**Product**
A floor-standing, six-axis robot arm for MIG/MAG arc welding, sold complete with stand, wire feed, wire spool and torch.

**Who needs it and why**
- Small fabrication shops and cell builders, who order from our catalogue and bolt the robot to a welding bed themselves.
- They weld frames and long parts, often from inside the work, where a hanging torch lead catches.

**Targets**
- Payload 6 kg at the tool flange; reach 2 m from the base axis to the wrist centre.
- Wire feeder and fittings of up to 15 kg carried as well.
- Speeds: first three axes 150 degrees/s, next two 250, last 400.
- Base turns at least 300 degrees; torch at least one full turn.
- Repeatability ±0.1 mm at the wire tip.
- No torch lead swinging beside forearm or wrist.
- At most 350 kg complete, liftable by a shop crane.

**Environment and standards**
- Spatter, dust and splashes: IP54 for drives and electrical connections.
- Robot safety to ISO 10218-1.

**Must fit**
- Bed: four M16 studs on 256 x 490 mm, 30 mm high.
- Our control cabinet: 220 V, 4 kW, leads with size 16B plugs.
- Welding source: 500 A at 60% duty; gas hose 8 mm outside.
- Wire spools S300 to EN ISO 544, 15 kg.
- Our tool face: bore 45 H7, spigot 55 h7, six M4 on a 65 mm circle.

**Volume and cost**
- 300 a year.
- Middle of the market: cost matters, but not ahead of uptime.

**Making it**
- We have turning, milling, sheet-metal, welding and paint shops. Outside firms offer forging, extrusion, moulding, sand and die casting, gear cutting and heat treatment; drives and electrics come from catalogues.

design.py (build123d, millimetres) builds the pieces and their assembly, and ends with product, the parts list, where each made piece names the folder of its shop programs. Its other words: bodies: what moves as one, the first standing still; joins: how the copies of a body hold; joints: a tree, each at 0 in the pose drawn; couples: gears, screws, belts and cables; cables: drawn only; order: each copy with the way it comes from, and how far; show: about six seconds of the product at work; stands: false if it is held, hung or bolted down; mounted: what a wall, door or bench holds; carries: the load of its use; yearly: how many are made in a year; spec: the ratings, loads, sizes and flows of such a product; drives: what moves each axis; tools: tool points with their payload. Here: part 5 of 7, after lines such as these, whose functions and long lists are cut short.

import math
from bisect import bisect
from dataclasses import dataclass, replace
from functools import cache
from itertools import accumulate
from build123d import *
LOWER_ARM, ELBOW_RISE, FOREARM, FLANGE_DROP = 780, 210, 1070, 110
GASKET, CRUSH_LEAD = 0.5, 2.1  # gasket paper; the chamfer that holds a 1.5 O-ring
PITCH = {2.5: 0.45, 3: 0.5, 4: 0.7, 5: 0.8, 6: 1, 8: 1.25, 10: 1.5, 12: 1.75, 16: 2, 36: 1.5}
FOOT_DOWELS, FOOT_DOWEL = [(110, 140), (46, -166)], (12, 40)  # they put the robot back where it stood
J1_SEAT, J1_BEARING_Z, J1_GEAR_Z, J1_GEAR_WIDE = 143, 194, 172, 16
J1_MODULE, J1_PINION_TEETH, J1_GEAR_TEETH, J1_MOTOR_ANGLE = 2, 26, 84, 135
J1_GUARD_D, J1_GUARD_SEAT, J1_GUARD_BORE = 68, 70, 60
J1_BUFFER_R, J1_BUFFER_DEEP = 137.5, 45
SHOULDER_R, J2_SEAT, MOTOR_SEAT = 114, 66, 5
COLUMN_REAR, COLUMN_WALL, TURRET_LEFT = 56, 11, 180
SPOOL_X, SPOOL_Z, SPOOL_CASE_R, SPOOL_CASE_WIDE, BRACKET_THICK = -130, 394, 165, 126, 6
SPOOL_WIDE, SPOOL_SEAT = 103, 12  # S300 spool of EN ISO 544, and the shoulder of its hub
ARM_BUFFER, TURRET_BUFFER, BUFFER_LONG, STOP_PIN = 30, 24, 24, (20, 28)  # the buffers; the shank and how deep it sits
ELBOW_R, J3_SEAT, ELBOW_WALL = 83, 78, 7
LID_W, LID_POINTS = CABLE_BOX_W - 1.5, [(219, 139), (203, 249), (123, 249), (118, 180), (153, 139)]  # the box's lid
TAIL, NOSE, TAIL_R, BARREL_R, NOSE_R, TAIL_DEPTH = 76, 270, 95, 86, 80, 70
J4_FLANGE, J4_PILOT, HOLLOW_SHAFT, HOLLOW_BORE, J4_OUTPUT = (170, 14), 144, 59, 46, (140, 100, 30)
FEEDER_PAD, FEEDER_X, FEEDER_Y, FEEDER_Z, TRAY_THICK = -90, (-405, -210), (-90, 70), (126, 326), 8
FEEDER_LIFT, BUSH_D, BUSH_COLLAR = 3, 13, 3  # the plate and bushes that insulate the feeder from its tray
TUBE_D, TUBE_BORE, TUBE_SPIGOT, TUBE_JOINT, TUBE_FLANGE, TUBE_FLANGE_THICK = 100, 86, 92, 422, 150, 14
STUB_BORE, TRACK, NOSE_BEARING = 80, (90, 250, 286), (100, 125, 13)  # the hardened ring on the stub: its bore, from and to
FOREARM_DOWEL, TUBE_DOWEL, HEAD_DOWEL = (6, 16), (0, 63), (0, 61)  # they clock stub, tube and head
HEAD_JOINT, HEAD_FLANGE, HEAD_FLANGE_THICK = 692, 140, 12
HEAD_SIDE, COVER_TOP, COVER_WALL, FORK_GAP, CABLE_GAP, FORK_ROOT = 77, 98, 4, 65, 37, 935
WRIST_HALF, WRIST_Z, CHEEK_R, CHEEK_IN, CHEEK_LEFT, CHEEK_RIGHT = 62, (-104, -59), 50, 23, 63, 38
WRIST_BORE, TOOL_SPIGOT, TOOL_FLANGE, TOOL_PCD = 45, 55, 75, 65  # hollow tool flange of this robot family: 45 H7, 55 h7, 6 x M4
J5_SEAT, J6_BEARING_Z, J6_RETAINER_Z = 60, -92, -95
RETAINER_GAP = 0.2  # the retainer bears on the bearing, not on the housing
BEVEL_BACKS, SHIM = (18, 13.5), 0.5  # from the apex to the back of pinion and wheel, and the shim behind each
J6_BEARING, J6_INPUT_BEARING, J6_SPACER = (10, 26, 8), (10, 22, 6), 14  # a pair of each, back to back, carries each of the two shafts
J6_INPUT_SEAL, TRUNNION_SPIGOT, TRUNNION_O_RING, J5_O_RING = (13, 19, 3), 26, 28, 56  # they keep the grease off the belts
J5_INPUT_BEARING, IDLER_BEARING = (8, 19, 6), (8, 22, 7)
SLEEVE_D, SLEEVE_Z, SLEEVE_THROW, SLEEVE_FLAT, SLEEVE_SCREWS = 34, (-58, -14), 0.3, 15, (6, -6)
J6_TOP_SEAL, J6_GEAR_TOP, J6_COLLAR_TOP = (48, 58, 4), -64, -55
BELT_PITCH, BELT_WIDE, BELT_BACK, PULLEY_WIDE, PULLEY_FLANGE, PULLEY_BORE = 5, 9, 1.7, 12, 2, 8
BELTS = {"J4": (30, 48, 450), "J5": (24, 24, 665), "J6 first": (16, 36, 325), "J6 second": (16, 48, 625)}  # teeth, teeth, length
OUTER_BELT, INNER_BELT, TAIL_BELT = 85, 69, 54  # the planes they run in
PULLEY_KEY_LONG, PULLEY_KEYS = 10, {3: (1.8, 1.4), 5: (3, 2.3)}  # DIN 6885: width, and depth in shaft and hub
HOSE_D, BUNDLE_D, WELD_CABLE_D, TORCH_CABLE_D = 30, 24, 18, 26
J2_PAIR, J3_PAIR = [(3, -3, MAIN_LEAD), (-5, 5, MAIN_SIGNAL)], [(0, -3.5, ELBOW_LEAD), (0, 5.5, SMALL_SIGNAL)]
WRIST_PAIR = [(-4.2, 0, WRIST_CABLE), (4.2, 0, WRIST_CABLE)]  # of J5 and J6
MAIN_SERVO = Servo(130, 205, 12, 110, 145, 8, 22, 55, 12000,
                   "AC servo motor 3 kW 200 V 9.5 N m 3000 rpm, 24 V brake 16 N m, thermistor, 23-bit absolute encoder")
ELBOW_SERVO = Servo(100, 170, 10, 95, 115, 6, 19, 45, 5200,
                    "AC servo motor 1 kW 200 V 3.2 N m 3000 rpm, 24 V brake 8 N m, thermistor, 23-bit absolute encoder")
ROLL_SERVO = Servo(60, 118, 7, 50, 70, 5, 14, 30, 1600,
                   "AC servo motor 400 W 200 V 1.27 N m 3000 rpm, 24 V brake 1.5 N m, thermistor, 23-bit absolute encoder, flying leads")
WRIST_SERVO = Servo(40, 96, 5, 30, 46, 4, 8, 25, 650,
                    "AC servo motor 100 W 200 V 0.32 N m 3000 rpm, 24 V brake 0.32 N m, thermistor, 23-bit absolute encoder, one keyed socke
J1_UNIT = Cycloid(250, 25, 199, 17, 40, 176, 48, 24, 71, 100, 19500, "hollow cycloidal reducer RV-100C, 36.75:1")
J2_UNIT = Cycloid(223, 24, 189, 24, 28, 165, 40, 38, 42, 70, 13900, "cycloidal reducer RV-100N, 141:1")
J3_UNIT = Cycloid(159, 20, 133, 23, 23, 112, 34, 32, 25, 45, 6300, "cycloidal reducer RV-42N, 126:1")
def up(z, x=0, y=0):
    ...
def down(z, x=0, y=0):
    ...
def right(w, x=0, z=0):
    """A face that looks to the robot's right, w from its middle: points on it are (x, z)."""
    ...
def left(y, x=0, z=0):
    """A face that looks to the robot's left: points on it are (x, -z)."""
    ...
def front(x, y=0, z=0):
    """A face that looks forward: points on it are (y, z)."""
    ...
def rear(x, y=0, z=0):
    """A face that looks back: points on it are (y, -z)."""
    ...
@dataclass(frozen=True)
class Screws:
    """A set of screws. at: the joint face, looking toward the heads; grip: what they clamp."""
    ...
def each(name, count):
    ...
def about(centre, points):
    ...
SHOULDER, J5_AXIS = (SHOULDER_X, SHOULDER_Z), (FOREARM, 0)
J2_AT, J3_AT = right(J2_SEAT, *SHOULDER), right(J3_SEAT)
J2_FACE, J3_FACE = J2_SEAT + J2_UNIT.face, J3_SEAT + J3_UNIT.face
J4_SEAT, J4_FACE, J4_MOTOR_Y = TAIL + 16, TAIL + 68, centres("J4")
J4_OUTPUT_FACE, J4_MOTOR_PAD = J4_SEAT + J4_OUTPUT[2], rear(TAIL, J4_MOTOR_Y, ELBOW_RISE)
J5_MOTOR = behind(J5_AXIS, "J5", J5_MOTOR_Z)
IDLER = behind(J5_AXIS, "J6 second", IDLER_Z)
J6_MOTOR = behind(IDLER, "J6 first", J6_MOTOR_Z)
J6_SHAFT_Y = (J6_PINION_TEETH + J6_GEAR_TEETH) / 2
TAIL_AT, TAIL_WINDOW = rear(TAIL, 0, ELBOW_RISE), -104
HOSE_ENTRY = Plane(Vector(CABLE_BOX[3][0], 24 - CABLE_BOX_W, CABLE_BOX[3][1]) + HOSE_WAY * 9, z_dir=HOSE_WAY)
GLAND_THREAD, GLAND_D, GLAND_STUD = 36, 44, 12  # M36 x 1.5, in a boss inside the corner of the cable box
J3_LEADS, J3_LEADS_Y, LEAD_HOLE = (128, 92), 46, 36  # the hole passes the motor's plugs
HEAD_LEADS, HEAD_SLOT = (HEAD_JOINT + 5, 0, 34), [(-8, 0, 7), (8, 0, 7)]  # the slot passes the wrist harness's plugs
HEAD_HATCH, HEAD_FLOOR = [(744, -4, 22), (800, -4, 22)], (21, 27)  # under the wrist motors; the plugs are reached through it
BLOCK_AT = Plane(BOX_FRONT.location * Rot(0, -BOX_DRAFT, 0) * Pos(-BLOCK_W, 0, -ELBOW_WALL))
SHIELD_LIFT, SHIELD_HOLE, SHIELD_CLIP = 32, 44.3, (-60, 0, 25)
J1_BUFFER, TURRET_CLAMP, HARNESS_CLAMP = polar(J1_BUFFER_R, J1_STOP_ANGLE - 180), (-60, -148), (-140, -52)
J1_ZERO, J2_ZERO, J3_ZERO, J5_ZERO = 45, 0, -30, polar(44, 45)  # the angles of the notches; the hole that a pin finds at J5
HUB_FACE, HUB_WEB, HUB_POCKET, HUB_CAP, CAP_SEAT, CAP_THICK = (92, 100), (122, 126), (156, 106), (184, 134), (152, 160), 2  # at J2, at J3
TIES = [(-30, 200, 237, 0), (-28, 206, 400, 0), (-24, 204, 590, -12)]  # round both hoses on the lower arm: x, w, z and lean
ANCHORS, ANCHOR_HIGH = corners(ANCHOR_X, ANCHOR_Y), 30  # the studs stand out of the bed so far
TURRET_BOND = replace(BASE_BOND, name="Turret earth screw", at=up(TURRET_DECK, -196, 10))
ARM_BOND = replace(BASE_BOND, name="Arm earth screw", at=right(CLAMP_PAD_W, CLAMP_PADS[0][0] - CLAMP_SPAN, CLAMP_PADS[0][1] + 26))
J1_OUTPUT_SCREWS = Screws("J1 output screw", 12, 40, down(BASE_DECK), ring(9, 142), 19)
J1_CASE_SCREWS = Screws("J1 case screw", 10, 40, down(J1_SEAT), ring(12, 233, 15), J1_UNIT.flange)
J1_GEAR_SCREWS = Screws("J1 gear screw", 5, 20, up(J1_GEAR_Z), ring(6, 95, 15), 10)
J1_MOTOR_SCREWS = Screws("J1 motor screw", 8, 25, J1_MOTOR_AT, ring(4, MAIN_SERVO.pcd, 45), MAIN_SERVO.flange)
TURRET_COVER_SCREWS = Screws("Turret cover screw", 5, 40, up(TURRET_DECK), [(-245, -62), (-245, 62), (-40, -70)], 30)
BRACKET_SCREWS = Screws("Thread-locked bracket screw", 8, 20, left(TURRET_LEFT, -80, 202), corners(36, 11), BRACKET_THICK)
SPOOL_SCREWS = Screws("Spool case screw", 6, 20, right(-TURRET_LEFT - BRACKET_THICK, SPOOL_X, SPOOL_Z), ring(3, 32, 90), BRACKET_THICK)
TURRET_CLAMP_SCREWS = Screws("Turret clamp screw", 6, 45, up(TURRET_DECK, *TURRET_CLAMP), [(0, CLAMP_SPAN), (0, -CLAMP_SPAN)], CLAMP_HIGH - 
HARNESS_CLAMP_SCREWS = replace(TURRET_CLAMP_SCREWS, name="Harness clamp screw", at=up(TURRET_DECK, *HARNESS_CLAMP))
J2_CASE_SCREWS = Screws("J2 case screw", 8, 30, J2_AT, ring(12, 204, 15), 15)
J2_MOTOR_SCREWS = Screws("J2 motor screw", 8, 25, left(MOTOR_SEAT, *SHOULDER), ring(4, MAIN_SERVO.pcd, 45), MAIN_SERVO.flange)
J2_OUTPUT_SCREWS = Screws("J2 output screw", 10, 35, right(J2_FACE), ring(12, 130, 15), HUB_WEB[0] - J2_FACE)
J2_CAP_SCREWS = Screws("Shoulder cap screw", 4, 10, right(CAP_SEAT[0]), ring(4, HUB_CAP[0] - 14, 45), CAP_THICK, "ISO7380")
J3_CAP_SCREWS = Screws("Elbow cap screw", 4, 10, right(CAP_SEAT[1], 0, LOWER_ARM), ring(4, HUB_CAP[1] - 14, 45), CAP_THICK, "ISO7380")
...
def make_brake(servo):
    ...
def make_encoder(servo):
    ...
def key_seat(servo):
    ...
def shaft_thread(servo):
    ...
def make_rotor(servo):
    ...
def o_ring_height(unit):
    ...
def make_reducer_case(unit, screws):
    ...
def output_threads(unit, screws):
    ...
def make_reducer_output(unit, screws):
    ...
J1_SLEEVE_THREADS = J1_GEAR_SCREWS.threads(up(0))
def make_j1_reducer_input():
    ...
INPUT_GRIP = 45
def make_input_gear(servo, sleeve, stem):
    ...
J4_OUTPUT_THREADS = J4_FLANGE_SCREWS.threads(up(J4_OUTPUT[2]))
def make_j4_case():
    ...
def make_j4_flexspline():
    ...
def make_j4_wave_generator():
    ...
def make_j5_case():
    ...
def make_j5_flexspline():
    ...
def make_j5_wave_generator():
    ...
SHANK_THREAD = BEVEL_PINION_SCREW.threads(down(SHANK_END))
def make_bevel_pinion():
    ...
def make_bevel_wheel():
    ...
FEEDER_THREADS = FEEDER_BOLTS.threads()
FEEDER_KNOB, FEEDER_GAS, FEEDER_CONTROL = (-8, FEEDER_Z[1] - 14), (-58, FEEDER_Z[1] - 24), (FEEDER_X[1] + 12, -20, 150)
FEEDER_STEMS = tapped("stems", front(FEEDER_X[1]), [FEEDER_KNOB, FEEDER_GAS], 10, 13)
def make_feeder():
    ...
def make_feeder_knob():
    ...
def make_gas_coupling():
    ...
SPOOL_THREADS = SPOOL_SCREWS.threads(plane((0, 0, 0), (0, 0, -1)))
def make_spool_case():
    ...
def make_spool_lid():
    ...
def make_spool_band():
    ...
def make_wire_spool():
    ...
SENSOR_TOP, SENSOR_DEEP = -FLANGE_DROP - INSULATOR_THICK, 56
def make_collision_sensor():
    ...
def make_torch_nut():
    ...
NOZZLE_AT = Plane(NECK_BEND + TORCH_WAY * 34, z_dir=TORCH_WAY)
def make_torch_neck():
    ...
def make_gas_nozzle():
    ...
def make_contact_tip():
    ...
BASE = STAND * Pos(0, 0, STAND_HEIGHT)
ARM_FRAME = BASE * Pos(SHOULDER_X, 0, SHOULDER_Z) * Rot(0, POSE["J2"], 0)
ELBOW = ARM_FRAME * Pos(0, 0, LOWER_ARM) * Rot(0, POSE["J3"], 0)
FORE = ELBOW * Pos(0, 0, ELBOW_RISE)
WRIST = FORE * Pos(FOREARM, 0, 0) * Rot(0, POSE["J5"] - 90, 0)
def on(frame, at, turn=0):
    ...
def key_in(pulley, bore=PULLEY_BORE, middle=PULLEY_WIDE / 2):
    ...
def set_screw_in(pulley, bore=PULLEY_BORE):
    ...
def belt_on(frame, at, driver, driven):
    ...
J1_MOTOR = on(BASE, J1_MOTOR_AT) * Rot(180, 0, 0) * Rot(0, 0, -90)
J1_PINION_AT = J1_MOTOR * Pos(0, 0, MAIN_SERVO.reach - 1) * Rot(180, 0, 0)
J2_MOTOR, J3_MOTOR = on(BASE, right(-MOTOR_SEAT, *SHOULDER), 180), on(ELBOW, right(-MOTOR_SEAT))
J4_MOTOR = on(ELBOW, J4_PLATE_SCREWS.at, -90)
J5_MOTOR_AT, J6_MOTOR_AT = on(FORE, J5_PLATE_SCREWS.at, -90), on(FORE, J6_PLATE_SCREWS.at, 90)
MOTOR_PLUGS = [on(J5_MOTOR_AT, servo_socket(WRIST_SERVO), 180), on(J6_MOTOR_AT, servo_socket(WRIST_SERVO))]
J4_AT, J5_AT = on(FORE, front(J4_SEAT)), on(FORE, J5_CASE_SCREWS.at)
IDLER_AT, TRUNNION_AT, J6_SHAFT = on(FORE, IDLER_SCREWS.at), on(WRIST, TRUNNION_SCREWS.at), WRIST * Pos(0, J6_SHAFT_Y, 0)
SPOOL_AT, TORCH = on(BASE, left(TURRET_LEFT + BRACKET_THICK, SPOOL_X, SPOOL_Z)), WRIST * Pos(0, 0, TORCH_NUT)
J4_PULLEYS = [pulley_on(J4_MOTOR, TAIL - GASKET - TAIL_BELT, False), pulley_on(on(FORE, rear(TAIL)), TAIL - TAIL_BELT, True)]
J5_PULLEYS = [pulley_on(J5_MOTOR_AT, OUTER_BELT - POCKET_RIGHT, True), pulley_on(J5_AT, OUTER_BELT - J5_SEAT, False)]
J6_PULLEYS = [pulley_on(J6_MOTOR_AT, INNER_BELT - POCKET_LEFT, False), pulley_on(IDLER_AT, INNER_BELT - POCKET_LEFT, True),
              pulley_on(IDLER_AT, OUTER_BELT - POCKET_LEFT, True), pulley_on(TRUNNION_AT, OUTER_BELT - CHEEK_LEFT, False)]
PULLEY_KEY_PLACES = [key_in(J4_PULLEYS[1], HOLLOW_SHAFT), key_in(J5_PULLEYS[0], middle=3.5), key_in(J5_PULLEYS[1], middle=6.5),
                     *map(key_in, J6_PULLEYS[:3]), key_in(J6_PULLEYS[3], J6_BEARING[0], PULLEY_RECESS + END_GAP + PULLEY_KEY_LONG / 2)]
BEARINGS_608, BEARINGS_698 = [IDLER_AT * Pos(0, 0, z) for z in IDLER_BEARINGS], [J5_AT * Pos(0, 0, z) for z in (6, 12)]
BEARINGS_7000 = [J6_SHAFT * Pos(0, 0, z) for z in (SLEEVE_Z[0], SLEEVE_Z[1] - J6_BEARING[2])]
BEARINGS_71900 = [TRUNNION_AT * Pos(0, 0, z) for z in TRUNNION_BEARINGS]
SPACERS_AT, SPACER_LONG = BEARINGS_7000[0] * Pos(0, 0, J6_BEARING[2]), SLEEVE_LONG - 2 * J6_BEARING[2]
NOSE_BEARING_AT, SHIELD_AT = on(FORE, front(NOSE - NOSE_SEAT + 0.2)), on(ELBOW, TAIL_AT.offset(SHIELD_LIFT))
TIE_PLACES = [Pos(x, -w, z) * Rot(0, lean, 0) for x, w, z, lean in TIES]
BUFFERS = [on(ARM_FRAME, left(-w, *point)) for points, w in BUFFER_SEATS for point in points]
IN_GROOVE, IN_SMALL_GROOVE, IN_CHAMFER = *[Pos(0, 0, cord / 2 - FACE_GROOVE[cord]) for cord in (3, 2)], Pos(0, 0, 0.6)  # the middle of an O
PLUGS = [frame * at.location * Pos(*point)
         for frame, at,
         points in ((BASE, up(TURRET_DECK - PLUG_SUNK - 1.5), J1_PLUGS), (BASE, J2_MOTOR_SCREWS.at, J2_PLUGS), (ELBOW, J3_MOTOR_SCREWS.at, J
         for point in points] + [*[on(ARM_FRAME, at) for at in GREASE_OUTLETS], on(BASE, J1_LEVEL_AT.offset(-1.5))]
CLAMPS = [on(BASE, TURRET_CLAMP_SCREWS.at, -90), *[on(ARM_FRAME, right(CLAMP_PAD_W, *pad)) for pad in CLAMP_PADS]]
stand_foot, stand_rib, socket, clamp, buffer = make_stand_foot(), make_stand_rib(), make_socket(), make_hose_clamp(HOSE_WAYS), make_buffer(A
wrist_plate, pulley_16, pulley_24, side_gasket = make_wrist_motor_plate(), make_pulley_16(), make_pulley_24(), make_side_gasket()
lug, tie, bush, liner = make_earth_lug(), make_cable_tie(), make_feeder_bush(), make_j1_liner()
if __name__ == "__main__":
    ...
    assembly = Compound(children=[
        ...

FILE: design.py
        on(BASE, up(J1_GEAR_Z), J1_MOTOR_ANGLE) * make_j1_reducer_input(),  # J1 reducer input-1
        on(BASE, up(J1_GEAR_Z), J1_MOTOR_ANGLE) * make_j1_centre_gear(),  # J1 centre gear-1
        *J1_GEAR_SCREWS.fitted(BASE * Rot(0, 0, J1_MOTOR_ANGLE)),  # J1 gear screw
        on(BASE, up(J1_BEARING_Z)) * make_bearing(80, 100, 10)[0],  # Gear bearing inner-1
        on(BASE, up(J1_BEARING_Z)) * make_bearing(80, 100, 10)[1],  # Gear bearing outer-1
        on(BASE, down(J1_BEARING_Z + 20)) * make_lip_seal(J1_GUARD_D, 85, 8),  # J1 seal-1
        *J1_OUTPUT_SCREWS.fitted(BASE),  # J1 output screw
        *J1_CASE_SCREWS.fitted(BASE),  # J1 case screw
        BASE * make_turret(),  # Turret-1
        on(BASE, left(96, *COLUMN_WINDOW)) * make_column_plug(),  # Column plug-1
        on(BASE, down(J1_SEAT, *J1_BUFFER)) * make_buffer(TURRET_BUFFER, J1_BUFFER_DEEP),  # Turret stop-1
        *[place * buffer for place in BUFFERS],  # Arm stop
        *[place * make_screw(8, 10, "ISO4026") for place in PLUGS],  # Grease plug
        *[place * make_stator(MAIN_SERVO) for place in (J1_MOTOR, J2_MOTOR)],  # Main motor stator
        *[place * make_brake(MAIN_SERVO) for place in (J1_MOTOR, J2_MOTOR)],  # Main motor brake
        *[place * make_encoder(MAIN_SERVO) for place in (J1_MOTOR, J2_MOTOR)],  # Main motor encoder
        *[place * make_rotor(MAIN_SERVO) for place in (J1_MOTOR, J2_MOTOR)],  # Main motor rotor
        *[place * IN_CHAMFER * make_o_ring(MAIN_SERVO.pilot, 1.5) for place in (J1_MOTOR, J2_MOTOR)],  # Main motor O-ring
        *[on(place, key_seat(MAIN_SERVO)) * make_key() for place in (J1_MOTOR, J2_MOTOR)],  # Key
        J1_PINION_AT * make_j1_pinion(),  # J1 pinion-1
        on(J1_PINION_AT, front(MAIN_SERVO.shaft / 2 - KEY_SUNK + KEY + 6, 0, J1_SET_Z)) * make_screw(6, 6, "ISO4026"),  # Pinion set screw-1
        *J1_MOTOR_SCREWS.fitted(BASE),  # J1 motor screw
        BASE * make_turret_cover(),  # Turret cover-1
        on(BASE, up(J2_LEADS_TOP, *J2_LEADS)) * make_sleeve([(0, 0, LEAD_HOLE / 2)], J2_PAIR, 10, 4),  # Lead sleeve-1
        *TURRET_COVER_SCREWS.fitted(BASE),  # Turret cover screw
        on(BASE, HARNESS_CLAMP_SCREWS.at, 90) * make_hose_clamp(HARNESS_WAYS),  # Harness clamp-1
        *HARNESS_CLAMP_SCREWS.fitted(BASE),  # Harness clamp screw
        *[place * clamp for place in CLAMPS],  # Hose clamp
        *TURRET_CLAMP_SCREWS.fitted(BASE),  # Turret clamp screw
        on(BASE, left(TURRET_LEFT)) * make_spool_bracket(),  # Spool bracket-1
        *BRACKET_SCREWS.fitted(BASE),  # Thread-locked bracket screw
        SPOOL_AT * make_spool_case(),  # Spool case-1
        SPOOL_AT * make_spool_lid(),  # Spool lid-1
        SPOOL_AT * Pos(0, 0, SPOOL_CASE_WIDE / 2 - 6) * make_spool_band(),  # Spool band-1
        SPOOL_AT * Pos(0, 0, SPOOL_SEAT) * make_wire_spool(),  # Wire spool-1
        *SPOOL_SCREWS.fitted(BASE),  # Spool case screw

        on(BASE, J2_AT) * make_reducer_case(J2_UNIT, J2_CASE_SCREWS),  # J2 reducer case-1
        on(ARM_FRAME, right(J2_SEAT)) * make_reducer_output(J2_UNIT, J2_OUTPUT_SCREWS),  # J2 reducer output-1
        on(BASE, J2_AT.offset(o_ring_height(J2_UNIT))) * make_o_ring(J2_UNIT.pilot - 5),  # J2 O-ring-1
        on(ARM_FRAME, left(-J2_FACE)) * IN_GROOVE * make_o_ring(J2_UNIT.face_seal),  # J2 face O-ring-1
        J2_MOTOR * make_input_gear(MAIN_SERVO, 40, 26),  # J2 input gear-1
        *[place * Pos(0, 0, servo.reach + INPUT_GRIP) * make_screw(6, 60) for place, servo in ((J2_MOTOR, MAIN_SERVO), (J3_MOTOR, ELBOW_SERVO))],  # Input gear screw
        *J2_CASE_SCREWS.fitted(BASE),  # J2 case screw
        *J2_MOTOR_SCREWS.fitted(BASE),  # J2 motor screw
        ARM_FRAME * make_lower_arm(),  # Lower arm-1
        *[on(ARM_FRAME, left(-w, *window)) * make_arm_plug() for w, window in zip((110, 114), ARM_WINDOWS)],  # Arm plug
        *J2_OUTPUT_SCREWS.fitted(ARM_FRAME),  # J2 output screw
        on(ARM_FRAME, J2_CAP_SCREWS.at) * make_shoulder_cap(),  # Shoulder cap-1
        *J2_CAP_SCREWS.fitted(ARM_FRAME),  # Shoulder cap screw
        on(ARM_FRAME, J3_CAP_SCREWS.at) * make_elbow_cap(),  # Elbow cap-1
        *J3_CAP_SCREWS.fitted(ARM_FRAME),  # Elbow cap screw
        *ARM_CLAMP_SCREWS.fitted(ARM_FRAME),  # Arm clamp screw
        *[ARM_FRAME * place * tie for place in TIE_PLACES],  # Cable tie

        on(ARM_FRAME, right(J3_SEAT, 0, LOWER_ARM)) * make_reducer_output(J3_UNIT, J3_OUTPUT_SCREWS),  # J3 reducer output-1
        on(ELBOW, J3_AT) * make_reducer_case(J3_UNIT, J3_CASE_SCREWS),  # J3 reducer case-1
        on(ELBOW, J3_AT.offset(o_ring_height(J3_UNIT))) * make_o_ring(J3_UNIT.pilot - 5),  # J3 O-ring-1
        on(ARM_FRAME, left(-J3_FACE, 0, LOWER_ARM)) * IN_GROOVE * make_o_ring(J3_UNIT.face_seal),  # J3 face O-ring-1
        J3_MOTOR * make_input_gear(ELBOW_SERVO, 34, 22),  # J3 input gear-1
        *J3_OUTPUT_SCREWS.fitted(ARM_FRAME),  # J3 output screw
        *J3_CASE_SCREWS.fitted(ELBOW),  # J3 case screw
        ELBOW * make_elbow_housing(),  # Elbow housing-1
        J3_MOTOR * make_stator(ELBOW_SERVO),  # Elbow motor stator-1
        J3_MOTOR * make_brake(ELBOW_SERVO),  # Elbow motor brake-1
        J3_MOTOR * make_encoder(ELBOW_SERVO),  # Elbow motor encoder-1
        J3_MOTOR * make_rotor(ELBOW_SERVO),  # Elbow motor rotor-1
        J3_MOTOR * IN_CHAMFER * make_o_ring(ELBOW_SERVO.pilot, 1.5),  # Elbow motor O-ring-1
        on(J3_MOTOR, key_seat(ELBOW_SERVO)) * make_key(),  # Key-3
        *J3_MOTOR_SCREWS.fitted(ELBOW),  # J3 motor screw
        on(ELBOW, HOSE_ENTRY) * make_hose_gland(),  # Hose gland-1
        on(ELBOW, DRESS_PAD) * make_dress_holder(),  # Dress holder-1
        *DRESS_SCREWS.fitted(ELBOW),  # Dress holder screw
        on(ELBOW, left(J3_LEADS_Y - 2, *J3_LEADS)) * make_sleeve([(0, 0, LEAD_HOLE / 2)], J3_PAIR, 10, 4),  # Elbow sleeve-1
        on(ELBOW, TAIL_AT) * Pos(TAIL_WINDOW, 0) * make_sleeve([(0, 0, 12)], [(y, x, d) for x, y, d in WRIST_PAIR], 12, 1),  # Tail sleeve-1
        on(ELBOW, BLOCK_AT) * make_plug_block(),  # Plug block-1
        *BLOCK_SCREWS.fitted(ELBOW),  # Plug block screw
        on(ELBOW, right(LID_W)) * make_lid_gasket(),  # Lid gasket-1
        on(ELBOW, LID_SCREWS.at) * make_cable_box_lid(),  # Cable box lid-1
        *LID_SCREWS.fitted(ELBOW),  # Cable box lid screw
        on(ELBOW, right(TRAY_WEB_W)) * make_feeder_tray(),  # Feeder tray-1
        *TRAY_SCREWS.fitted(ELBOW),  # Thread-locked tray screw
        on(ELBOW, FEEDER_BOLTS.at) * make_feeder_plate(),  # Feeder plate-1
        ELBOW * make_feeder(),  # Wire feeder-1
        on(ELBOW, front(FEEDER_X[1], *FEEDER_KNOB)) * make_feeder_knob(),  # Feeder knob-1
        on(ELBOW, front(FEEDER_X[1], *FEEDER_GAS)) * make_gas_coupling(),  # Gas coupling-1
        *[on(ELBOW, FEEDER_BOLTS.at) * Pos(*point, FEEDER_LIFT + TRAY_THICK) * bush for point in FEEDER_BOLTS.points],  # Insulating bush
        *[on(ELBOW, FEEDER_BOLTS.at) * Pos(*point, FEEDER_BOLTS.grip - 2) * make_ring(10.5, 20, 2) for point in FEEDER_BOLTS.points],  # Washer M10
        *FEEDER_BOLTS.fitted(ELBOW),  # Thread-locked feeder bolt

        J4_AT * make_j4_case(),  # J4 circular spline-1
        J4_AT * make_j4_flexspline(),  # J4 flexspline-1
        J4_AT * make_j4_wave_generator(),  # J4 wave generator-1
        on(FORE, J4_FLANGE_SCREWS.at) * make_j4_output_flange(),  # J4 output flange-1
        *J4_FLANGE_SCREWS.fitted(FORE),  # J4 flange screw
        *J4_CASE_SCREWS.fitted(ELBOW),  # J4 case screw
        J4_MOTOR * make_stator(ROLL_SERVO),  # Roll motor stator-1
        J4_MOTOR * make_brake(ROLL_SERVO),  # Roll motor brake-1
        J4_MOTOR * make_encoder(ROLL_SERVO),  # Roll motor encoder-1
        J4_MOTOR * make_rotor(ROLL_SERVO),  # Roll motor rotor-1
        on(ELBOW, J4_MOTOR_PAD) * make_roll_plate_gasket(),  # Roll plate gasket-1
        on(ELBOW, J4_PLATE_SCREWS.at) * make_roll_motor_plate(),  # Roll motor plate-1
        *J4_MOTOR_SCREWS.fitted(ELBOW),  # J4 motor screw
        *J4_PLATE_SCREWS.fitted(ELBOW),  # J4 plate screw
        J4_PULLEYS[0] * make_j4_motor_pulley(),  # J4 motor pulley-1
        J4_PULLEYS[1] * make_j4_hollow_pulley(),  # J4 hollow pulley-1
        belt_on(FORE, front(TAIL_BELT), (J4_MOTOR_Y, 0), (0, 0)) * make_belt("J4"),  # J4 belt-1
        *[set_screw_in(place, bore) * make_screw(4, SET_LONG, "ISO4026") for place, bore in zip(J4_PULLEYS, (ROLL_SERVO.shaft, HOLLOW_SHAFT))],  # Pulley set screw
        key_in(J4_PULLEYS[0], ROLL_SERVO.shaft) * make_key(5, PULLEY_KEY_LONG),  # Motor pulley key-1
        *[place * make_key(3, PULLEY_KEY_LONG) for place in PULLEY_KEY_PLACES],  # Pulley key
        *[on(ELBOW, TAIL_AT) * Pos(*point) * make_ring(4.3, 10, SHIELD_LIFT) for point in SHIELD_SCREWS.points],  # Shield spacer
        SHIELD_AT * make_belt_shield(),  # Belt shield-1
        SHIELD_AT * Pos(*SHIELD_CLIP[:2], CAP_THICK) * make_lead_clip(),  # Lead clip-1
        *SHIELD_SCREWS.fitted(ELBOW),  # Belt shield screw
        on(ELBOW, TAIL_AT) * make_tail_gasket(),  # Tail gasket-1
        on(ELBOW, TAIL_SCREWS.at) * make_tail_cover(),  # Tail cover-1
        *TAIL_SCREWS.fitted(ELBOW),  # Tail cover screw
        on(ELBOW, TAIL_SCREWS.at.offset(TAIL_DEPTH)) * make_grommet(GROMMET_HOLE, TORCH_CABLE_D + 1, COVER_WALL),  # Grommet-1
        on(ELBOW, SEAL_RING_SCREWS.at) * make_seal_ring(),  # Seal ring-1
        on(FORE, rear(NOSE + 4)) * make_lip_seal(TUBE_D, 118, 8),  # J4 seal-1
        *SEAL_RING_SCREWS.fitted(ELBOW),  # Seal ring screw
        on(FORE, front(J4_FACE)) * make_forearm_stub(),  # Forearm stub-1
        on(FORE, front(TRACK[1])) * make_bearing_track(),  # Bearing track-1
        NOSE_BEARING_AT * make_bearing(*NOSE_BEARING)[0],  # Nose bearing inner-1
        NOSE_BEARING_AT * make_bearing(*NOSE_BEARING)[1],  # Nose bearing outer-1
        *[on(FORE, front(x - FOREARM_DOWEL[1] / 2, *point)) * make_pin(*FOREARM_DOWEL) for x, point in ((TUBE_JOINT, TUBE_DOWEL), (HEAD_JOINT, HEAD_DOWEL))],  # Forearm dowel
        on(FORE, front(GUARD_ROOT)) * make_j4_guard_tube(),  # J4 guard tube-1
        *J4_OUTPUT_SCREWS.fitted(FORE),  # J4 output screw
        on(FORE, TUBE_SCREWS.at) * make_forearm_tube(),  # Forearm tube-1
        *TUBE_SCREWS.fitted(FORE),  # Tube screw

        FORE * make_forearm_head(),  # Forearm head-1
        *HEAD_SCREWS.fitted(FORE),  # Head screw
        on(FORE, rear(*HEAD_LEADS)) * make_sleeve(HEAD_SLOT, WRIST_PAIR, 10, 0.5),  # Head sleeve-1
        FORE * Pos(0, 0, HEAD_FLOOR[0]) * make_head_plug(),  # Head plug-1
        on(FORE, left(HEAD_SIDE, *about(J5_AXIS, [J5_ZERO])[0])) * make_zero_plug(),  # Zero plug-1
        *[on(FORE, right(w)) * side_gasket for w in (HEAD_SIDE, -HEAD_SIDE - GASKET)],  # Side gasket
        on(FORE, RIGHT_COVER_SCREWS.at) * make_right_cover(),  # Right cover-1
        *RIGHT_COVER_SCREWS.fitted(FORE),  # Right cover screw
        on(FORE, LEFT_COVER_SCREWS.at) * make_left_cover(),  # Left cover-1
        *LEFT_COVER_SCREWS.fitted(FORE),  # Left cover screw
        *[place * make_stator(WRIST_SERVO) for place in (J5_MOTOR_AT, J6_MOTOR_AT)],  # Wrist motor stator
        *[place * make_brake(WRIST_SERVO) for place in (J5_MOTOR_AT, J6_MOTOR_AT)],  # Wrist motor brake
        *[place * make_encoder(WRIST_SERVO) for place in (J5_MOTOR_AT, J6_MOTOR_AT)],  # Wrist motor encoder
        *[place * make_rotor(WRIST_SERVO) for place in (J5_MOTOR_AT, J6_MOTOR_AT)],  # Wrist motor rotor
        *[place * make_motor_plug() for place in MOTOR_PLUGS],  # Wrist motor plug
        *[on(FORE, screws.at) * wrist_plate for screws in (J5_PLATE_SCREWS, J6_PLATE_SCREWS)],  # Wrist motor plate
        *J5_MOTOR_SCREWS.fitted(FORE),  # J5 motor screw
        *J6_MOTOR_SCREWS.fitted(FORE),  # J6 motor screw
        *J5_PLATE_SCREWS.fitted(FORE),  # J5 plate screw
        *J6_PLATE_SCREWS.fitted(FORE),  # J6 plate screw

        *[place * pulley_24 for place in J5_PULLEYS],  # Pulley 24
        *[place * pulley_16 for place in J6_PULLEYS[::2]],  # Pulley 16
        J6_PULLEYS[1] * make_pulley_36(),  # Pulley 36-1
        J6_PULLEYS[3] * make_pulley_48(),  # Pulley 48-1
        *[set_screw_in(place) * make_screw(4, SET_LONG, "ISO4026") for place in J5_PULLEYS + J6_PULLEYS[:3]],  # Pulley set screw
        belt_on(FORE, right(OUTER_BELT), J5_MOTOR, J5_AXIS) * make_belt("J5"),  # J5 belt-1
        belt_on(FORE, right(-INNER_BELT), J6_MOTOR, IDLER) * make_belt("J6 first"),  # J6 first belt-1
        belt_on(FORE, right(-OUTER_BELT), IDLER, J5_AXIS) * make_belt("J6 second"),  # J6 second belt-1
        IDLER_AT * make_idler_seat(),  # Idler seat-1
        IDLER_AT * Pos(0, 0, IDLER_ENDS[1]) * make_idler_shaft(),  # Idler shaft-1
        IDLER_AT * Pos(0, 0, IDLER_ENDS[0] - 0.7) * make_e_clip(),  # Idler clip-1
        *[IDLER_AT * Pos(*point, IDLER_FLANGE) * make_ring(4.3, 9, 0.8) for point in IDLER_SCREWS.points],  # Washer M4
        *IDLER_SCREWS.fitted(FORE),  # Idler seat screw
        *[place * make_bearing(*IDLER_BEARING)[0] for place in BEARINGS_608],  # Bearing 608 inner
        *[place * make_bearing(*IDLER_BEARING)[1] for place in BEARINGS_608],  # Bearing 608 outer
        *[place * make_bearing(*J5_INPUT_BEARING)[0] for place in BEARINGS_698],  # Bearing 698 inner
        *[place * make_bearing(*J5_INPUT_BEARING)[1] for place in BEARINGS_698],  # Bearing 698 outer
        J5_AT * make_j5_case(),  # J5 circular spline-1
        on(WRIST, right(J5_SEAT)) * make_j5_flexspline(),  # J5 flexspline-1
        J5_AT * make_j5_wave_generator(),  # J5 wave generator-1
        J5_AT * Pos(0, 0, 6) * make_j5_input_cover(),  # J5 input cover-1
        on(J5_AT, down(6)) * IN_SMALL_GROOVE * make_o_ring(J5_O_RING, 2),  # J5 O-ring-1
        *J5_CASE_SCREWS.fitted(FORE),  # J5 case screw
        *J5_OUTPUT_SCREWS.fitted(WRIST),  # J5 output screw

        WRIST * make_wrist_body(),  # Wrist body-1
        TRUNNION_AT * make_trunnion(),  # Trunnion-1
        on(TRUNNION_AT, down(0)) * IN_SMALL_GROOVE * make_o_ring(TRUNNION_O_RING, 2),  # Trunnion O-ring-1
        *TRUNNION_SCREWS.fitted(WRIST),  # Trunnion screw
        TRUNNION_AT * Pos(0, 0, 4) * make_bearing(50, 65, 7)[0],  # Support bearing inner-1
        TRUNNION_AT * Pos(0, 0, 4) * make_bearing(50, 65, 7)[1],  # Support bearing outer-1
        on(WRIST, right(-J6_SHAFT_Y), 90) * make_bevel_pinion(),  # Bevel pinion-1
        J6_SHAFT * Rot(0, 0, 90) * make_bevel_wheel(),  # Bevel wheel-1
        J6_SHAFT * Pos(0, 0, J6_PINION_Z) * Rot(0, 0, 90) * make_j6_pinion_shaft(),  # J6 pinion shaft-1
        on(WRIST, SLEEVE_AT.offset(SLEEVE_Z[0])) * make_eccentric_sleeve(),  # Eccentric sleeve-1
        *[on(WRIST, SLEEVE_SCREW_AT) * Pos(y, 0, SLEEVE_SCREW_LONG) * make_screw(5, SLEEVE_SCREW_LONG, "ISO4026") for y in SLEEVE_SCREWS],  # Sleeve set screw
        *[place * make_bearing(*J6_BEARING)[0] for place in BEARINGS_7000],  # Bearing 7000 inner
        *[place * make_bearing(*J6_BEARING)[1] for place in BEARINGS_7000],  # Bearing 7000 outer
        SPACERS_AT * make_ring(10.1, J6_SPACER, SPACER_LONG),  # Inner spacer-1
        SPACERS_AT * make_ring(22, 25.9, SPACER_LONG),  # Outer spacer-1
        *[place * make_bearing(*J6_INPUT_BEARING)[0] for place in BEARINGS_71900],  # Bearing 71900 inner
        *[place * make_bearing(*J6_INPUT_BEARING)[1] for place in BEARINGS_71900],  # Bearing 71900 outer
        TRUNNION_AT * Pos(0, 0, INPUT_TRACK_Z) * make_ring(J6_INPUT_BEARING[0], J6_INPUT_SEAL[0], TRUNNION_SHOULDER),  # Seal track-1
        on(TRUNNION_AT, down(INPUT_SEAL_BACK)) * make_lip_seal(*J6_INPUT_SEAL),  # J6 input seal-1
        *[place * make_ring(10.1, J6_INPUT_SEAL[0], SHIM) for place in (J6_SHAFT * Pos(0, 0, SLEEVE_Z[1]), BEARINGS_71900[0] * Pos(0, 0, -SHIM))],  # Mesh shim
        on(WRIST, BEVEL_PINION_SCREW.at) * make_ring(4.3, 12, BEVEL_PINION_SCREW.grip),  # Pulley washer-1
        *BEVEL_PINION_SCREW.fitted(WRIST),  # Bevel pinion screw
        on(WRIST, BEVEL_WHEEL_SCREW.at) * make_ring(5.3, 15, BEVEL_WHEEL_SCREW.grip),  # Wide washer-1
        *BEVEL_WHEEL_SCREW.fitted(WRIST),  # Bevel wheel screw
        on(WRIST, SLEEVE_AT.offset(CHEEK_R - 12)) * make_end_cap(),  # End cap-1
        *[on(WRIST, at) * make_screw(6, 6, "ISO4026") for at in J6_PLUGS],  # Wrist grease plug
        WRIST * Pos(0, 0, J6_BEARING_Z) * make_bearing(60, 90, 13)[0],  # J6 bearing inner-1
        WRIST * Pos(0, 0, J6_BEARING_Z) * make_bearing(60, 90, 13)[1],  # J6 bearing outer-1
        WRIST * Pos(0, 0, J6_BEARING_Z + 13) * Rot(0, 0, 90) * make_j6_ring_gear(),  # J6 ring gear-1
        *J6_GEAR_SCREWS.fitted(WRIST),  # J6 gear screw
        on(WRIST, down(J6_GEAR_TOP + J6_TOP_SEAL[2])) * make_lip_seal(*J6_TOP_SEAL),  # J6 top seal-1
        WRIST * Pos(0, 0, -FLANGE_DROP) * make_hollow_flange(),  # Hollow flange-1
        WRIST * Pos(0, 0, J6_RETAINER_Z - RETAINER_GAP) * make_bearing_retainer(),  # Bearing retainer-1
        WRIST * Pos(0, 0, J6_RETAINER_Z - RETAINER_GAP) * IN_CHAMFER * make_o_ring(90, 1.5),  # Retainer O-ring-1
        WRIST * Pos(0, 0, J6_RETAINER_Z - RETAINER_GAP - 9) * make_lip_seal(TOOL_FLANGE, 87, 6),  # J6 seal-1
        *RETAINER_SCREWS.fitted(WRIST),  # Retainer screw

        on(WRIST, down(-FLANGE_DROP)) * Pos(*TOOL_PIN[0], -7) * make_pin(6, 12),  # Tool pin-1
        on(WRIST, SENSOR_SCREWS.at) * Pos(*SENSOR_PIN[0], -6) * make_pin(4, 10),  # Sensor pin-1
        WRIST * Pos(0, 0, -FLANGE_DROP) * make_insulating_flange(),  # Insulating flange-1
        *INSULATOR_SCREWS.fitted(WRIST),  # Insulator screw
        WRIST * Pos(0, 0, SENSOR_TOP) * make_collision_sensor(),  # Collision sensor-1
        *SENSOR_SCREWS.fitted(WRIST),  # Sensor screw
        TORCH * make_torch_nut(),  # Torch nut-1
        TORCH * make_torch_neck(),  # Torch neck-1
        on(TORCH, NOZZLE_AT) * make_gas_nozzle(),  # Gas nozzle-1
        on(TORCH, NOZZLE_AT) * make_contact_tip(),  # Contact tip-1
    ])


# ---------------------------------------------------------------- pieces
IRON, CAST_ALUMINIUM, ALUMINIUM, SHEET_ALUMINIUM = "ductile iron", "aluminium A356", "aluminium 6061-T6", "aluminium 5052-H32"
MILD_STEEL, CARBON_STEEL, GEAR_STEEL, TOUGH_STEEL = "mild steel S235", "steel C45", "case-hardening steel 16MnCr5", "alloy steel 42CrMo4"
NITRIDING_STEEL = "nitriding steel 31CrMoV9"
WHITE, BLACK = "white paint", "black paint"
MADE = [
    (IRON, WHITE, ["Base", "Turret", "Lower arm"]),
    (CAST_ALUMINIUM, WHITE,
     ["Connector box", "Turret cover", "Elbow housing", "Tail cover", "Forearm stub", "Forearm tube", "Forearm head", "Right cover", "Left cover",
      "Wrist body"]),
    (SHEET_ALUMINIUM, WHITE, ["Shoulder cap", "Elbow cap", "Cable box lid"]),
    (SHEET_ALUMINIUM, "aluminium", ["Belt shield"]),
    (ALUMINIUM, WHITE, ["Seal ring"]),
    (ALUMINIUM, "aluminium", ["J4 output flange", "J5 input cover", "Idler seat", "Trunnion", "Bearing retainer", *PULLEYS]),
    (MILD_STEEL, BLACK, ["Stand top", "Stand rib", "Stand foot", "Feeder tray"]),
    (MILD_STEEL, WHITE, ["Spool bracket"]),
    (MILD_STEEL, "zinc steel", ["Connector panel", "J1 stop plate", "Wrist motor plate", "Roll motor plate"]),
    (CARBON_STEEL, "blackened steel", ["J1 guard tube", "Hollow flange", "Idler shaft", "Eccentric sleeve"]),
    (GEAR_STEEL, "steel", ["J1 pinion", "J1 centre gear"]),
    (NITRIDING_STEEL, "steel", ["J6 pinion shaft", "J6 ring gear"]),
    (TOUGH_STEEL, "blackened steel", ["J1 stop pin"]),
    ("acetal (POM)", "black plastic", ["J1 liner", "J4 guard tube"]),
    ("phenolic laminate", "black plastic", ["Insulating flange", "Feeder plate"]),
    ("FR4", "green", ["Battery board"]),
    ("card", "card", ["Panel gasket", "Tail gasket", "Side gasket", "Lid gasket", "Roll plate gasket"]),  # oiled gasket paper
]
STANDARD = {
    "Washer M16": "ISO7089 M16", "Washer M10": "ISO7089 M10", "Washer M4": "ISO7089 M4",
    "Anchor stud": f"ROD M16x{ANCHOR_HIGH}", "Anchor nut": "ISO4032 M16", "Gas inlet nut": "ISO4035 M12",
    "Standoff": "STANDOFF M3x10", "Grease plug": "ISO4026 M8x10", "Pinion set screw": "ISO4026 M6x6", "Wrist grease plug": "ISO4026 M6x6",
    "Drain plug": "ISO4026 M12x12", "Sleeve set screw": f"ISO4026 M5x{SLEEVE_SCREW_LONG}", "Retainer O-ring": "ORING 90x1.5",
    "Foot dowel": "ISO2338 {}x{}".format(*FOOT_DOWEL), "Forearm dowel": "ISO2338 {}x{}".format(*FOREARM_DOWEL), "Sensor pin": "ISO2338 4x10",
    "Pulley set screw": f"ISO4026 M4x{SET_LONG}", "Input gear screw": "ISO4762 M6x60", "Idler clip": "DIN6799 6", "Tool pin": "ISO2338 6x12",
    "Trunnion O-ring": f"ORING {TRUNNION_O_RING}x2", "J5 O-ring": f"ORING {J5_O_RING}x2",
    **{f"{axis} {name}": f"ORING {bore}x3" for axis, unit in (("J1", J1_UNIT), ("J2", J2_UNIT), ("J3", J3_UNIT))
       for name, bore in (("O-ring", unit.pilot - 5), ("face O-ring", unit.face_seal))},
    "Main motor O-ring": f"ORING {MAIN_SERVO.pilot}x1.5", "Elbow motor O-ring": f"ORING {ELBOW_SERVO.pilot}x1.5",
    **{screws.name: f"{screws.standard} M{screws.d}x{screws.length}" for screws in list(globals().values()) if isinstance(screws, Screws)},
}


def bought(name, material, finish, grams, threads=()):
    return {"bought": name, "material": material, "finish": finish, "grams": round(grams, 1), **({"threads": threads} if threads else {})}


def servo_pieces(name, servo):
    threads = shaft_thread(servo).listed() if servo.side >= 100 else ()
    return {f"{name} stator": bought(servo.name, "steel", BLACK, 0.58 * servo.grams),
            f"{name} brake": bought(servo.name, "steel", BLACK, 0.15 * servo.grams),
            f"{name} encoder": bought(servo.name, "aluminium", BLACK, 0.04 * servo.grams),
            f"{name} rotor": bought(servo.name, "steel", "steel", 0.23 * servo.grams, threads)}


def reducer_pieces(names, unit, screws, input_grams, input_threads=()):
    return dict(zip(names, (bought(unit.name, "steel", WHITE, 0.4 * unit.grams),
                            bought(unit.name, "steel", "steel", 0.6 * unit.grams - input_grams, output_threads(unit, screws).listed()),
                            bought(unit.name, "steel", "steel", input_grams, input_threads))))


def bearing_pieces(name, kind, grams):
    return {f"{name} inner": bought(kind, "steel", "steel", 0.4 * grams), f"{name} outer": bought(kind, "steel", "steel", 0.6 * grams)}


def stud(d, length):
    return [{"male": True, "d": d, "pitch": PITCH[d], "from": (0, 0, 0), "to": (0, 0, -length)}]


J4_GEAR = "hollow strain wave reducer size 40, 50:1, bore 46, sealed, with crossed roller bearing"
J5_GEAR = "flat strain wave reducer size 20, 100:1, with crossed roller bearing"
FEEDER, SPOOL_HOLDER = "four-roll wire feeder 24 V 80 W with gas valve", "covered spool holder for 300 mm spools, with friction brake"
TORCH_UNIT = "air-cooled MIG torch 500 A at 60% duty, 36 degree neck, with collision switch"
BOUGHT = {
    **servo_pieces("Main motor", MAIN_SERVO), **servo_pieces("Elbow motor", ELBOW_SERVO), **servo_pieces("Roll motor", ROLL_SERVO),
    **servo_pieces("Wrist motor", WRIST_SERVO),
    **reducer_pieces(("J1 reducer case", "J1 reducer carrier", "J1 reducer input"), J1_UNIT, J1_OUTPUT_SCREWS, 750, J1_SLEEVE_THREADS.listed()),
    **reducer_pieces(("J2 reducer case", "J2 reducer output", "J2 input gear"), J2_UNIT, J2_OUTPUT_SCREWS, 480),
    **reducer_pieces(("J3 reducer case", "J3 reducer output", "J3 input gear"), J3_UNIT, J3_OUTPUT_SCREWS, 290),
    "J4 circular spline": bought(J4_GEAR, "steel", "steel", 2700),
    "J4 flexspline": bought(J4_GEAR, "steel", "steel", 1800, J4_OUTPUT_THREADS.listed()),
    "J4 wave generator": bought(J4_GEAR, "steel", "steel", 900),
    "J5 circular spline": bought(J5_GEAR, "steel", "steel", 400), "J5 flexspline": bought(J5_GEAR, "steel", "steel", 170),
    "J5 wave generator": bought(J5_GEAR, "steel", "steel", 110),
    **bearing_pieces("Gear bearing", "thin ball bearing 6816, 80 x 100 x 10", 150),
    **bearing_pieces("Support bearing", "thin ball bearing 6810-2RS, 50 x 65 x 7", 52),
    **bearing_pieces("J6 bearing", "crossed roller bearing RB6013, 60 x 90 x 13", 300),
    **bearing_pieces("Nose bearing", "thin ball bearing 6820-2RS C3, 100 x 125 x 13", 320),
    **bearing_pieces("Bearing 7000", "angular contact ball bearing 7000 C, 10 x 26 x 8", 19),
    **bearing_pieces("Bearing 71900", "sealed angular contact ball bearing 71900 AC, 10 x 22 x 6, greased for life", 9),
    **bearing_pieces("Bearing 608", "sealed ball bearing 608-2RS, 8 x 22 x 7", 12),
    **bearing_pieces("Bearing 698", "sealed ball bearing 698-2RS, 8 x 19 x 6", 7),
    "Bearing track": bought("hardened and ground inner ring IR 90 x 100 x 36", "steel", "steel", 410),
    "Inner spacer": bought("ground bearing spacer 10 x 14 x 28", "steel", "steel", 16),
    "Outer spacer": bought("ground bearing spacer 22 x 26 x 28", "steel", "steel", 32),
    "Seal track": bought("hardened and ground bearing spacer 10 x 13 x 5.5, picked in steps of 0.01", "steel", "steel", 2.3),
    "Mesh shim": bought("precision shim 10 x 13 x 0.5, picked in steps of 0.01", "steel", "steel", 0.2),
    "J6 input seal": bought("lip seal {} x {} x {}".format(*J6_INPUT_SEAL), "rubber NBR", "black rubber", 0.5),
    "J1 seal": bought("lip seal 68 x 85 x 8", "rubber NBR", "black rubber", 22),
    "J4 seal": bought("lip seal 100 x 118 x 8", "rubber NBR", "black rubber", 32),
    "J6 seal": bought("lip seal 75 x 87 x 6", "rubber NBR", "black rubber", 12),
    "J6 top seal": bought("lip seal {} x {} x {}".format(*J6_TOP_SEAL), "rubber NBR", "black rubber", 3),
    "End cap": bought(f"sealing end cap {SLEEVE_D} x 7", "rubber NBR", "black rubber", 8),
    **{f"{name} belt": bought(f"toothed belt HTD {length}-5M-{BELT_WIDE}", "rubber CR", "black rubber", 0.035 * length)
       for name, (_, _, length) in BELTS.items()},
    "Bevel pinion": bought("case-hardened bevel pinion on a 10 mm shank, module 1.25, 13 teeth, lapped to its wheel", "steel", "steel", 23,
                           SHANK_THREAD.listed()),
    "Bevel wheel": bought("case-hardened bevel gear, module 1.25, 26 teeth, bore 10 H6 with flat, lapped to its pinion", "steel", "steel", 19),
    "Wide washer": bought("wide washer ISO 7093, 5.3 x 15 x 1.2", "steel", "zinc steel", 1.5),
    "Pulley washer": bought("wide washer ISO 7093, 4.3 x 12 x 1", "steel", "zinc steel", 0.8),
    "Key": bought("parallel key DIN 6885 A 6 x 6 x 28", "steel", "steel", 7.5),
    "Motor pulley key": bought("parallel key DIN 6885 A 5 x 5 x 10", "steel", "steel", 1.8),
    "Pulley key": bought("parallel key DIN 6885 A 3 x 3 x 10", "steel", "steel", 0.7),
    "Shield spacer": bought(f"spacer sleeve 4.3 x 10 x {SHIELD_LIFT}", "aluminium", "aluminium", 5),
    "Insulating bush": bought("flanged insulating bush M10, 12.6 x 10.5 with a collar of 28 x 3", "PA6-GF30", "black plastic", 3),
    "Earth lug": bought("earth ring lug M5 with toothed lock washer", "copper", "tin", 3),
    **{name: bought(f"stop pin {STOP_PIN[0]} s6 of quenched and tempered steel, with polyurethane buffer {across} x {BUFFER_LONG}", "steel",
                    "black rubber", grams) for name, across, grams in (("Turret stop", TURRET_BUFFER, 174), ("Arm stop", ARM_BUFFER, 140))},
    "Hose clamp": bought("twin hose clamp 30 and 30, with a way for an earth lead", "PP", "black plastic", 55),
    "Dress holder": bought("holder for corrugated hose 30, with latching lid and strain relief", "PA6", "black plastic", 26),
    "Harness clamp": bought("twin cable clamp 24 and 18 with rubber lining", "PP", "black plastic", 66),
    "Cable tie": bought("cable tie 7.6 x 200", "PA6", "grey plastic", 2),
    "Lead clip": bought("push-mount standoff clip for two cables of 7.5", "PA6", "black plastic", 4),
    "Grommet": bought("cable grommet 40 x 27", "rubber EPDM", "black rubber", 7),
    "Hose gland": bought("cable gland M36 x 1.5 for corrugated hose 30, with strain relief, IP 66", "PA6", "black plastic", 26,
                         stud(GLAND_THREAD, GLAND_STUD)),
    "Entry seal": bought("slit cable entry grommet 96 x 48 with strain relief, IP 54", "rubber EPDM", "black rubber", 45),
    "Lead sleeve": bought("slit cable sleeve 36, for leads of 12 and 6", "rubber EPDM", "black rubber", 15),
    "Elbow sleeve": bought("slit cable sleeve 36, for leads of 9 and 5", "rubber EPDM", "black rubber", 15),
    "Tail sleeve": bought("slit cable sleeve 24, for two cables of 7.5", "rubber EPDM", "black rubber", 5),
    "Head sleeve": bought("slit cable sleeve 30 x 14, for two cables of 7.5", "rubber EPDM", "black rubber", 3.5),
    "Zero plug": bought("blanking plug 6", "rubber EPDM", "black rubber", 0.3),
    "Plug block": bought("connector block with keyed, latching plugs, six in and four out, 10 A 250 V", "PA6", "black plastic", 60,
                         BLOCK_THREADS.listed()),
    "Arm plug": bought("oblong blanking plug 46 x 90", "rubber EPDM", "white plastic", 18),
    "Head plug": bought("oblong blanking plug 44 x 100", "rubber EPDM", "black rubber", 18),
    "Wrist motor plug": bought("angled, keyed, latching motor plug for power, brake and encoder, 4 A 250 V, IP 67", "PA6", "black plastic", 4),
    "Column plug": bought("blanking plug 53", "rubber EPDM", "white plastic", 17),
    "Power socket": bought("keyed bulkhead socket, size 16B, 40 pins, 16 A 400 V", "aluminium", "grey paint", 230),
    "Encoder socket": bought("keyed bulkhead socket, size 16B, 72 pins, 10 A 250 V", "aluminium", "grey paint", 230),
    "Gas inlet": bought("push-in reducing bulkhead union M12, for gas hose of 8 outside and 6 inside", "brass", "nickel", 30, stud(12, GAS_UNION)),
    "Battery box": bought("battery box with two 3.6 V lithium cells and leads", "ABS", "black plastic", 110),
    "Welding socket": bought("insulated panel socket for welding cable of 70 to 95 mm2, 500 A, with boot", "brass", "black plastic", 120),
    "Wire feeder": bought(FEEDER, "steel", "#6f7a86 paint", 6700, FEEDER_THREADS.listed() + FEEDER_STEMS.listed()),
    "Feeder knob": bought(FEEDER, "PA6", "#d02a3a plastic", 35, stud(10, 10)),
    "Gas coupling": bought(FEEDER, "PA6", "#3a66c8 plastic", 25, stud(10, 10)),
    "Spool case": bought(SPOOL_HOLDER, "PP", "#4a5258 plastic", 900, SPOOL_THREADS.listed()),
    "Spool lid": bought(SPOOL_HOLDER, "PP", "#4a5258 plastic", 400),
    "Spool band": bought(SPOOL_HOLDER, "PP", "black plastic", 40),
    "Wire spool": {**bought("spool of 1.2 mm welding wire, 15 kg", "steel", "copper", 15700), "prop": True},
    "Collision sensor": bought(TORCH_UNIT, "aluminium", BLACK, 1500), "Torch nut": bought(TORCH_UNIT, "brass", "brass", 70),
    "Torch neck": bought(TORCH_UNIT, "brass", "brass", 520), "Gas nozzle": bought(TORCH_UNIT, "copper", "nickel", 85),
    "Contact tip": bought(TORCH_UNIT, "copper", "copper", 14),
}
PIECES = {**{name: {"folder": name.lower().replace(" ", "_"), "material": material, "finish": finish} for material, finish, names in MADE
             for name in names},
          **{name: {"bought": standard} for name, standard in STANDARD.items()}, **BOUGHT}
# The studs stand in T-nuts of the welding bed before the stand is set down; only what stands out of the bed is drawn
PIECES["Anchor stud"]["hosted"] = True


# ---------------------------------------------------------------- bodies and joints
def named(*items):
    """Copies: a set of screws, a copy's name, or a piece's name for its first copy."""
    return [copy for item in items
            for copy in (item.copies if isinstance(item, Screws) else [item] if item.split("-")[-1].isdigit() else [f"{item}-1"])]


def numbered(name, *numbers):
    return [f"{name}-{k}" for k in numbers]


def motor(name, k=1, parts=("stator", "brake", "encoder")):
    return [f"{name} {part}-{k}" for part in parts]


def bearing(name, k=1):
    return motor(name, k, ("inner", "outer"))


TORCH_PARTS = named("Collision sensor", "Torch nut", "Torch neck", "Gas nozzle", "Contact tip")
BODIES = {
    "base": named("Base"),
    "turret": named("Turret", "Column plug", "J1 reducer case", "J1 O-ring", "Gear bearing outer", "J1 seal", J1_CASE_SCREWS, "Turret stop",
                    "J1 liner-2", *numbered("Grease plug", 1, 2, 3, 4, 9), *motor("Main motor", 1), *motor("Main motor", 2), *each("Main motor O-ring", 2),
                    J1_MOTOR_SCREWS, "Turret cover", "Lead sleeve-1", TURRET_COVER_SCREWS, "Hose clamp-1", TURRET_CLAMP_SCREWS,
                    "Harness clamp", HARNESS_CLAMP_SCREWS, "Earth lug-3", TURRET_BOND,
                    "Spool bracket", BRACKET_SCREWS, "Spool case", "Spool lid", "Spool band", "Wire spool", SPOOL_SCREWS, "J2 reducer case",
                    "J2 O-ring", J2_CASE_SCREWS, J2_MOTOR_SCREWS),
    "J1 input": named("J1 reducer input", "J1 centre gear", J1_GEAR_SCREWS, "Gear bearing inner"),
    "J1 rotor": named("Main motor rotor-1", "Key-1", "J1 pinion", "Pinion set screw"),
    "lower arm": named("Lower arm", *each("Arm plug", 2), "J2 reducer output", "J3 reducer output", J2_OUTPUT_SCREWS, J3_OUTPUT_SCREWS,
                       "Shoulder cap", "Elbow cap", J2_CAP_SCREWS, J3_CAP_SCREWS, *numbered("Hose clamp", 2, 3), ARM_CLAMP_SCREWS,
                       *each("Arm stop", 4), "J2 face O-ring", "J3 face O-ring", "Earth lug-4", ARM_BOND, *each("Cable tie", len(TIES)),
                       *numbered("Grease plug", 7, 8)),
    "J2 rotor": named("Main motor rotor-2", "Key-2", "J2 input gear", "Input gear screw-1"),
    "elbow": named("Elbow housing", "J3 reducer case", "J3 O-ring", J3_CASE_SCREWS, *motor("Elbow motor"), "Elbow motor O-ring", J3_MOTOR_SCREWS,
                   *numbered("Grease plug", 5, 6), "Hose gland", "Elbow sleeve", "Tail sleeve", "Plug block", BLOCK_SCREWS, "Lid gasket",
                   "Cable box lid", LID_SCREWS, "Tail gasket", *each("Shield spacer", 4), "Belt shield", "Lead clip", SHIELD_SCREWS,
                   "J4 guard tube", "Roll plate gasket", "Dress holder", DRESS_SCREWS,
                   "Feeder plate", *each("Insulating bush", 2), "Nose bearing outer",
                   "Feeder tray", TRAY_SCREWS, "Wire feeder", "Feeder knob", "Gas coupling", *each("Washer M10", 2), FEEDER_BOLTS,
                   "J4 circular spline", J4_CASE_SCREWS, *motor("Roll motor"), "Roll motor plate", J4_MOTOR_SCREWS, J4_PLATE_SCREWS, "J4 belt",
                   "Tail cover", TAIL_SCREWS, "Grommet", "Seal ring", "J4 seal", SEAL_RING_SCREWS),
    "J3 rotor": named("Elbow motor rotor", "Key-3", "J3 input gear", "Input gear screw-2"),
    "J4 input": named("J4 wave generator", "J4 hollow pulley", "Pulley set screw-2", "Pulley key-1"),
    "J4 rotor": named("Roll motor rotor", "J4 motor pulley", "Pulley set screw-1", "Motor pulley key"),
    "forearm": named("Forearm stub", "J4 flexspline", "J4 output flange", J4_FLANGE_SCREWS, J4_OUTPUT_SCREWS, "Forearm tube", TUBE_SCREWS,
                     "Forearm head", HEAD_SCREWS, "Head plug", *each("Wrist motor plug", 2), "Bearing track", "Nose bearing inner", *each("Forearm dowel", 2), "Zero plug",
                     "Head sleeve", *each("Side gasket", 2), "Right cover", RIGHT_COVER_SCREWS, "Left cover", LEFT_COVER_SCREWS,
                     *motor("Wrist motor", 1), *motor("Wrist motor", 2), *each("Wrist motor plate", 2), J5_MOTOR_SCREWS, J6_MOTOR_SCREWS,
                     J5_PLATE_SCREWS, J6_PLATE_SCREWS, "J5 belt", "J6 first belt", "J6 second belt", "Idler seat", *each("Washer M4", 3),
                     IDLER_SCREWS, *each("Bearing 608 outer", 2), *each("Bearing 698 outer", 2), "J5 circular spline", "J5 input cover", "J5 O-ring",
                     J5_CASE_SCREWS, "Support bearing outer"),
    "J5 input": named("J5 wave generator", "Pulley 24-2", "Pulley set screw-4", "Pulley key-3", *each("Bearing 698 inner", 2)),
    "J5 rotor": named("Wrist motor rotor-1", "Pulley 24-1", "Pulley set screw-3", "Pulley key-2"),
    "wrist": named("Wrist body", "J5 flexspline", J5_OUTPUT_SCREWS, "Trunnion", TRUNNION_SCREWS, "Support bearing inner",
                   "Trunnion O-ring", "J6 input seal", *each("Bearing 71900 outer", 2),
                   *each("Bearing 7000 outer", 2), "Eccentric sleeve", "Outer spacer", *each("Sleeve set screw", 2), "End cap",
                   *each("Wrist grease plug", 2), "J6 top seal", "J6 bearing outer", "Bearing retainer", "Retainer O-ring", "J6 seal",
                   RETAINER_SCREWS),
    "J6 pinion": named("J6 pinion shaft", "Bevel wheel", "Wide washer", BEVEL_WHEEL_SCREW, *each("Bearing 7000 inner", 2), "Inner spacer",
                       "Mesh shim-1"),
    "J6 input": named("Bevel pinion", "Pulley washer", BEVEL_PINION_SCREW, "Pulley 48", "Pulley key-7", *each("Bearing 71900 inner", 2),
                      "Seal track", "Mesh shim-2"),
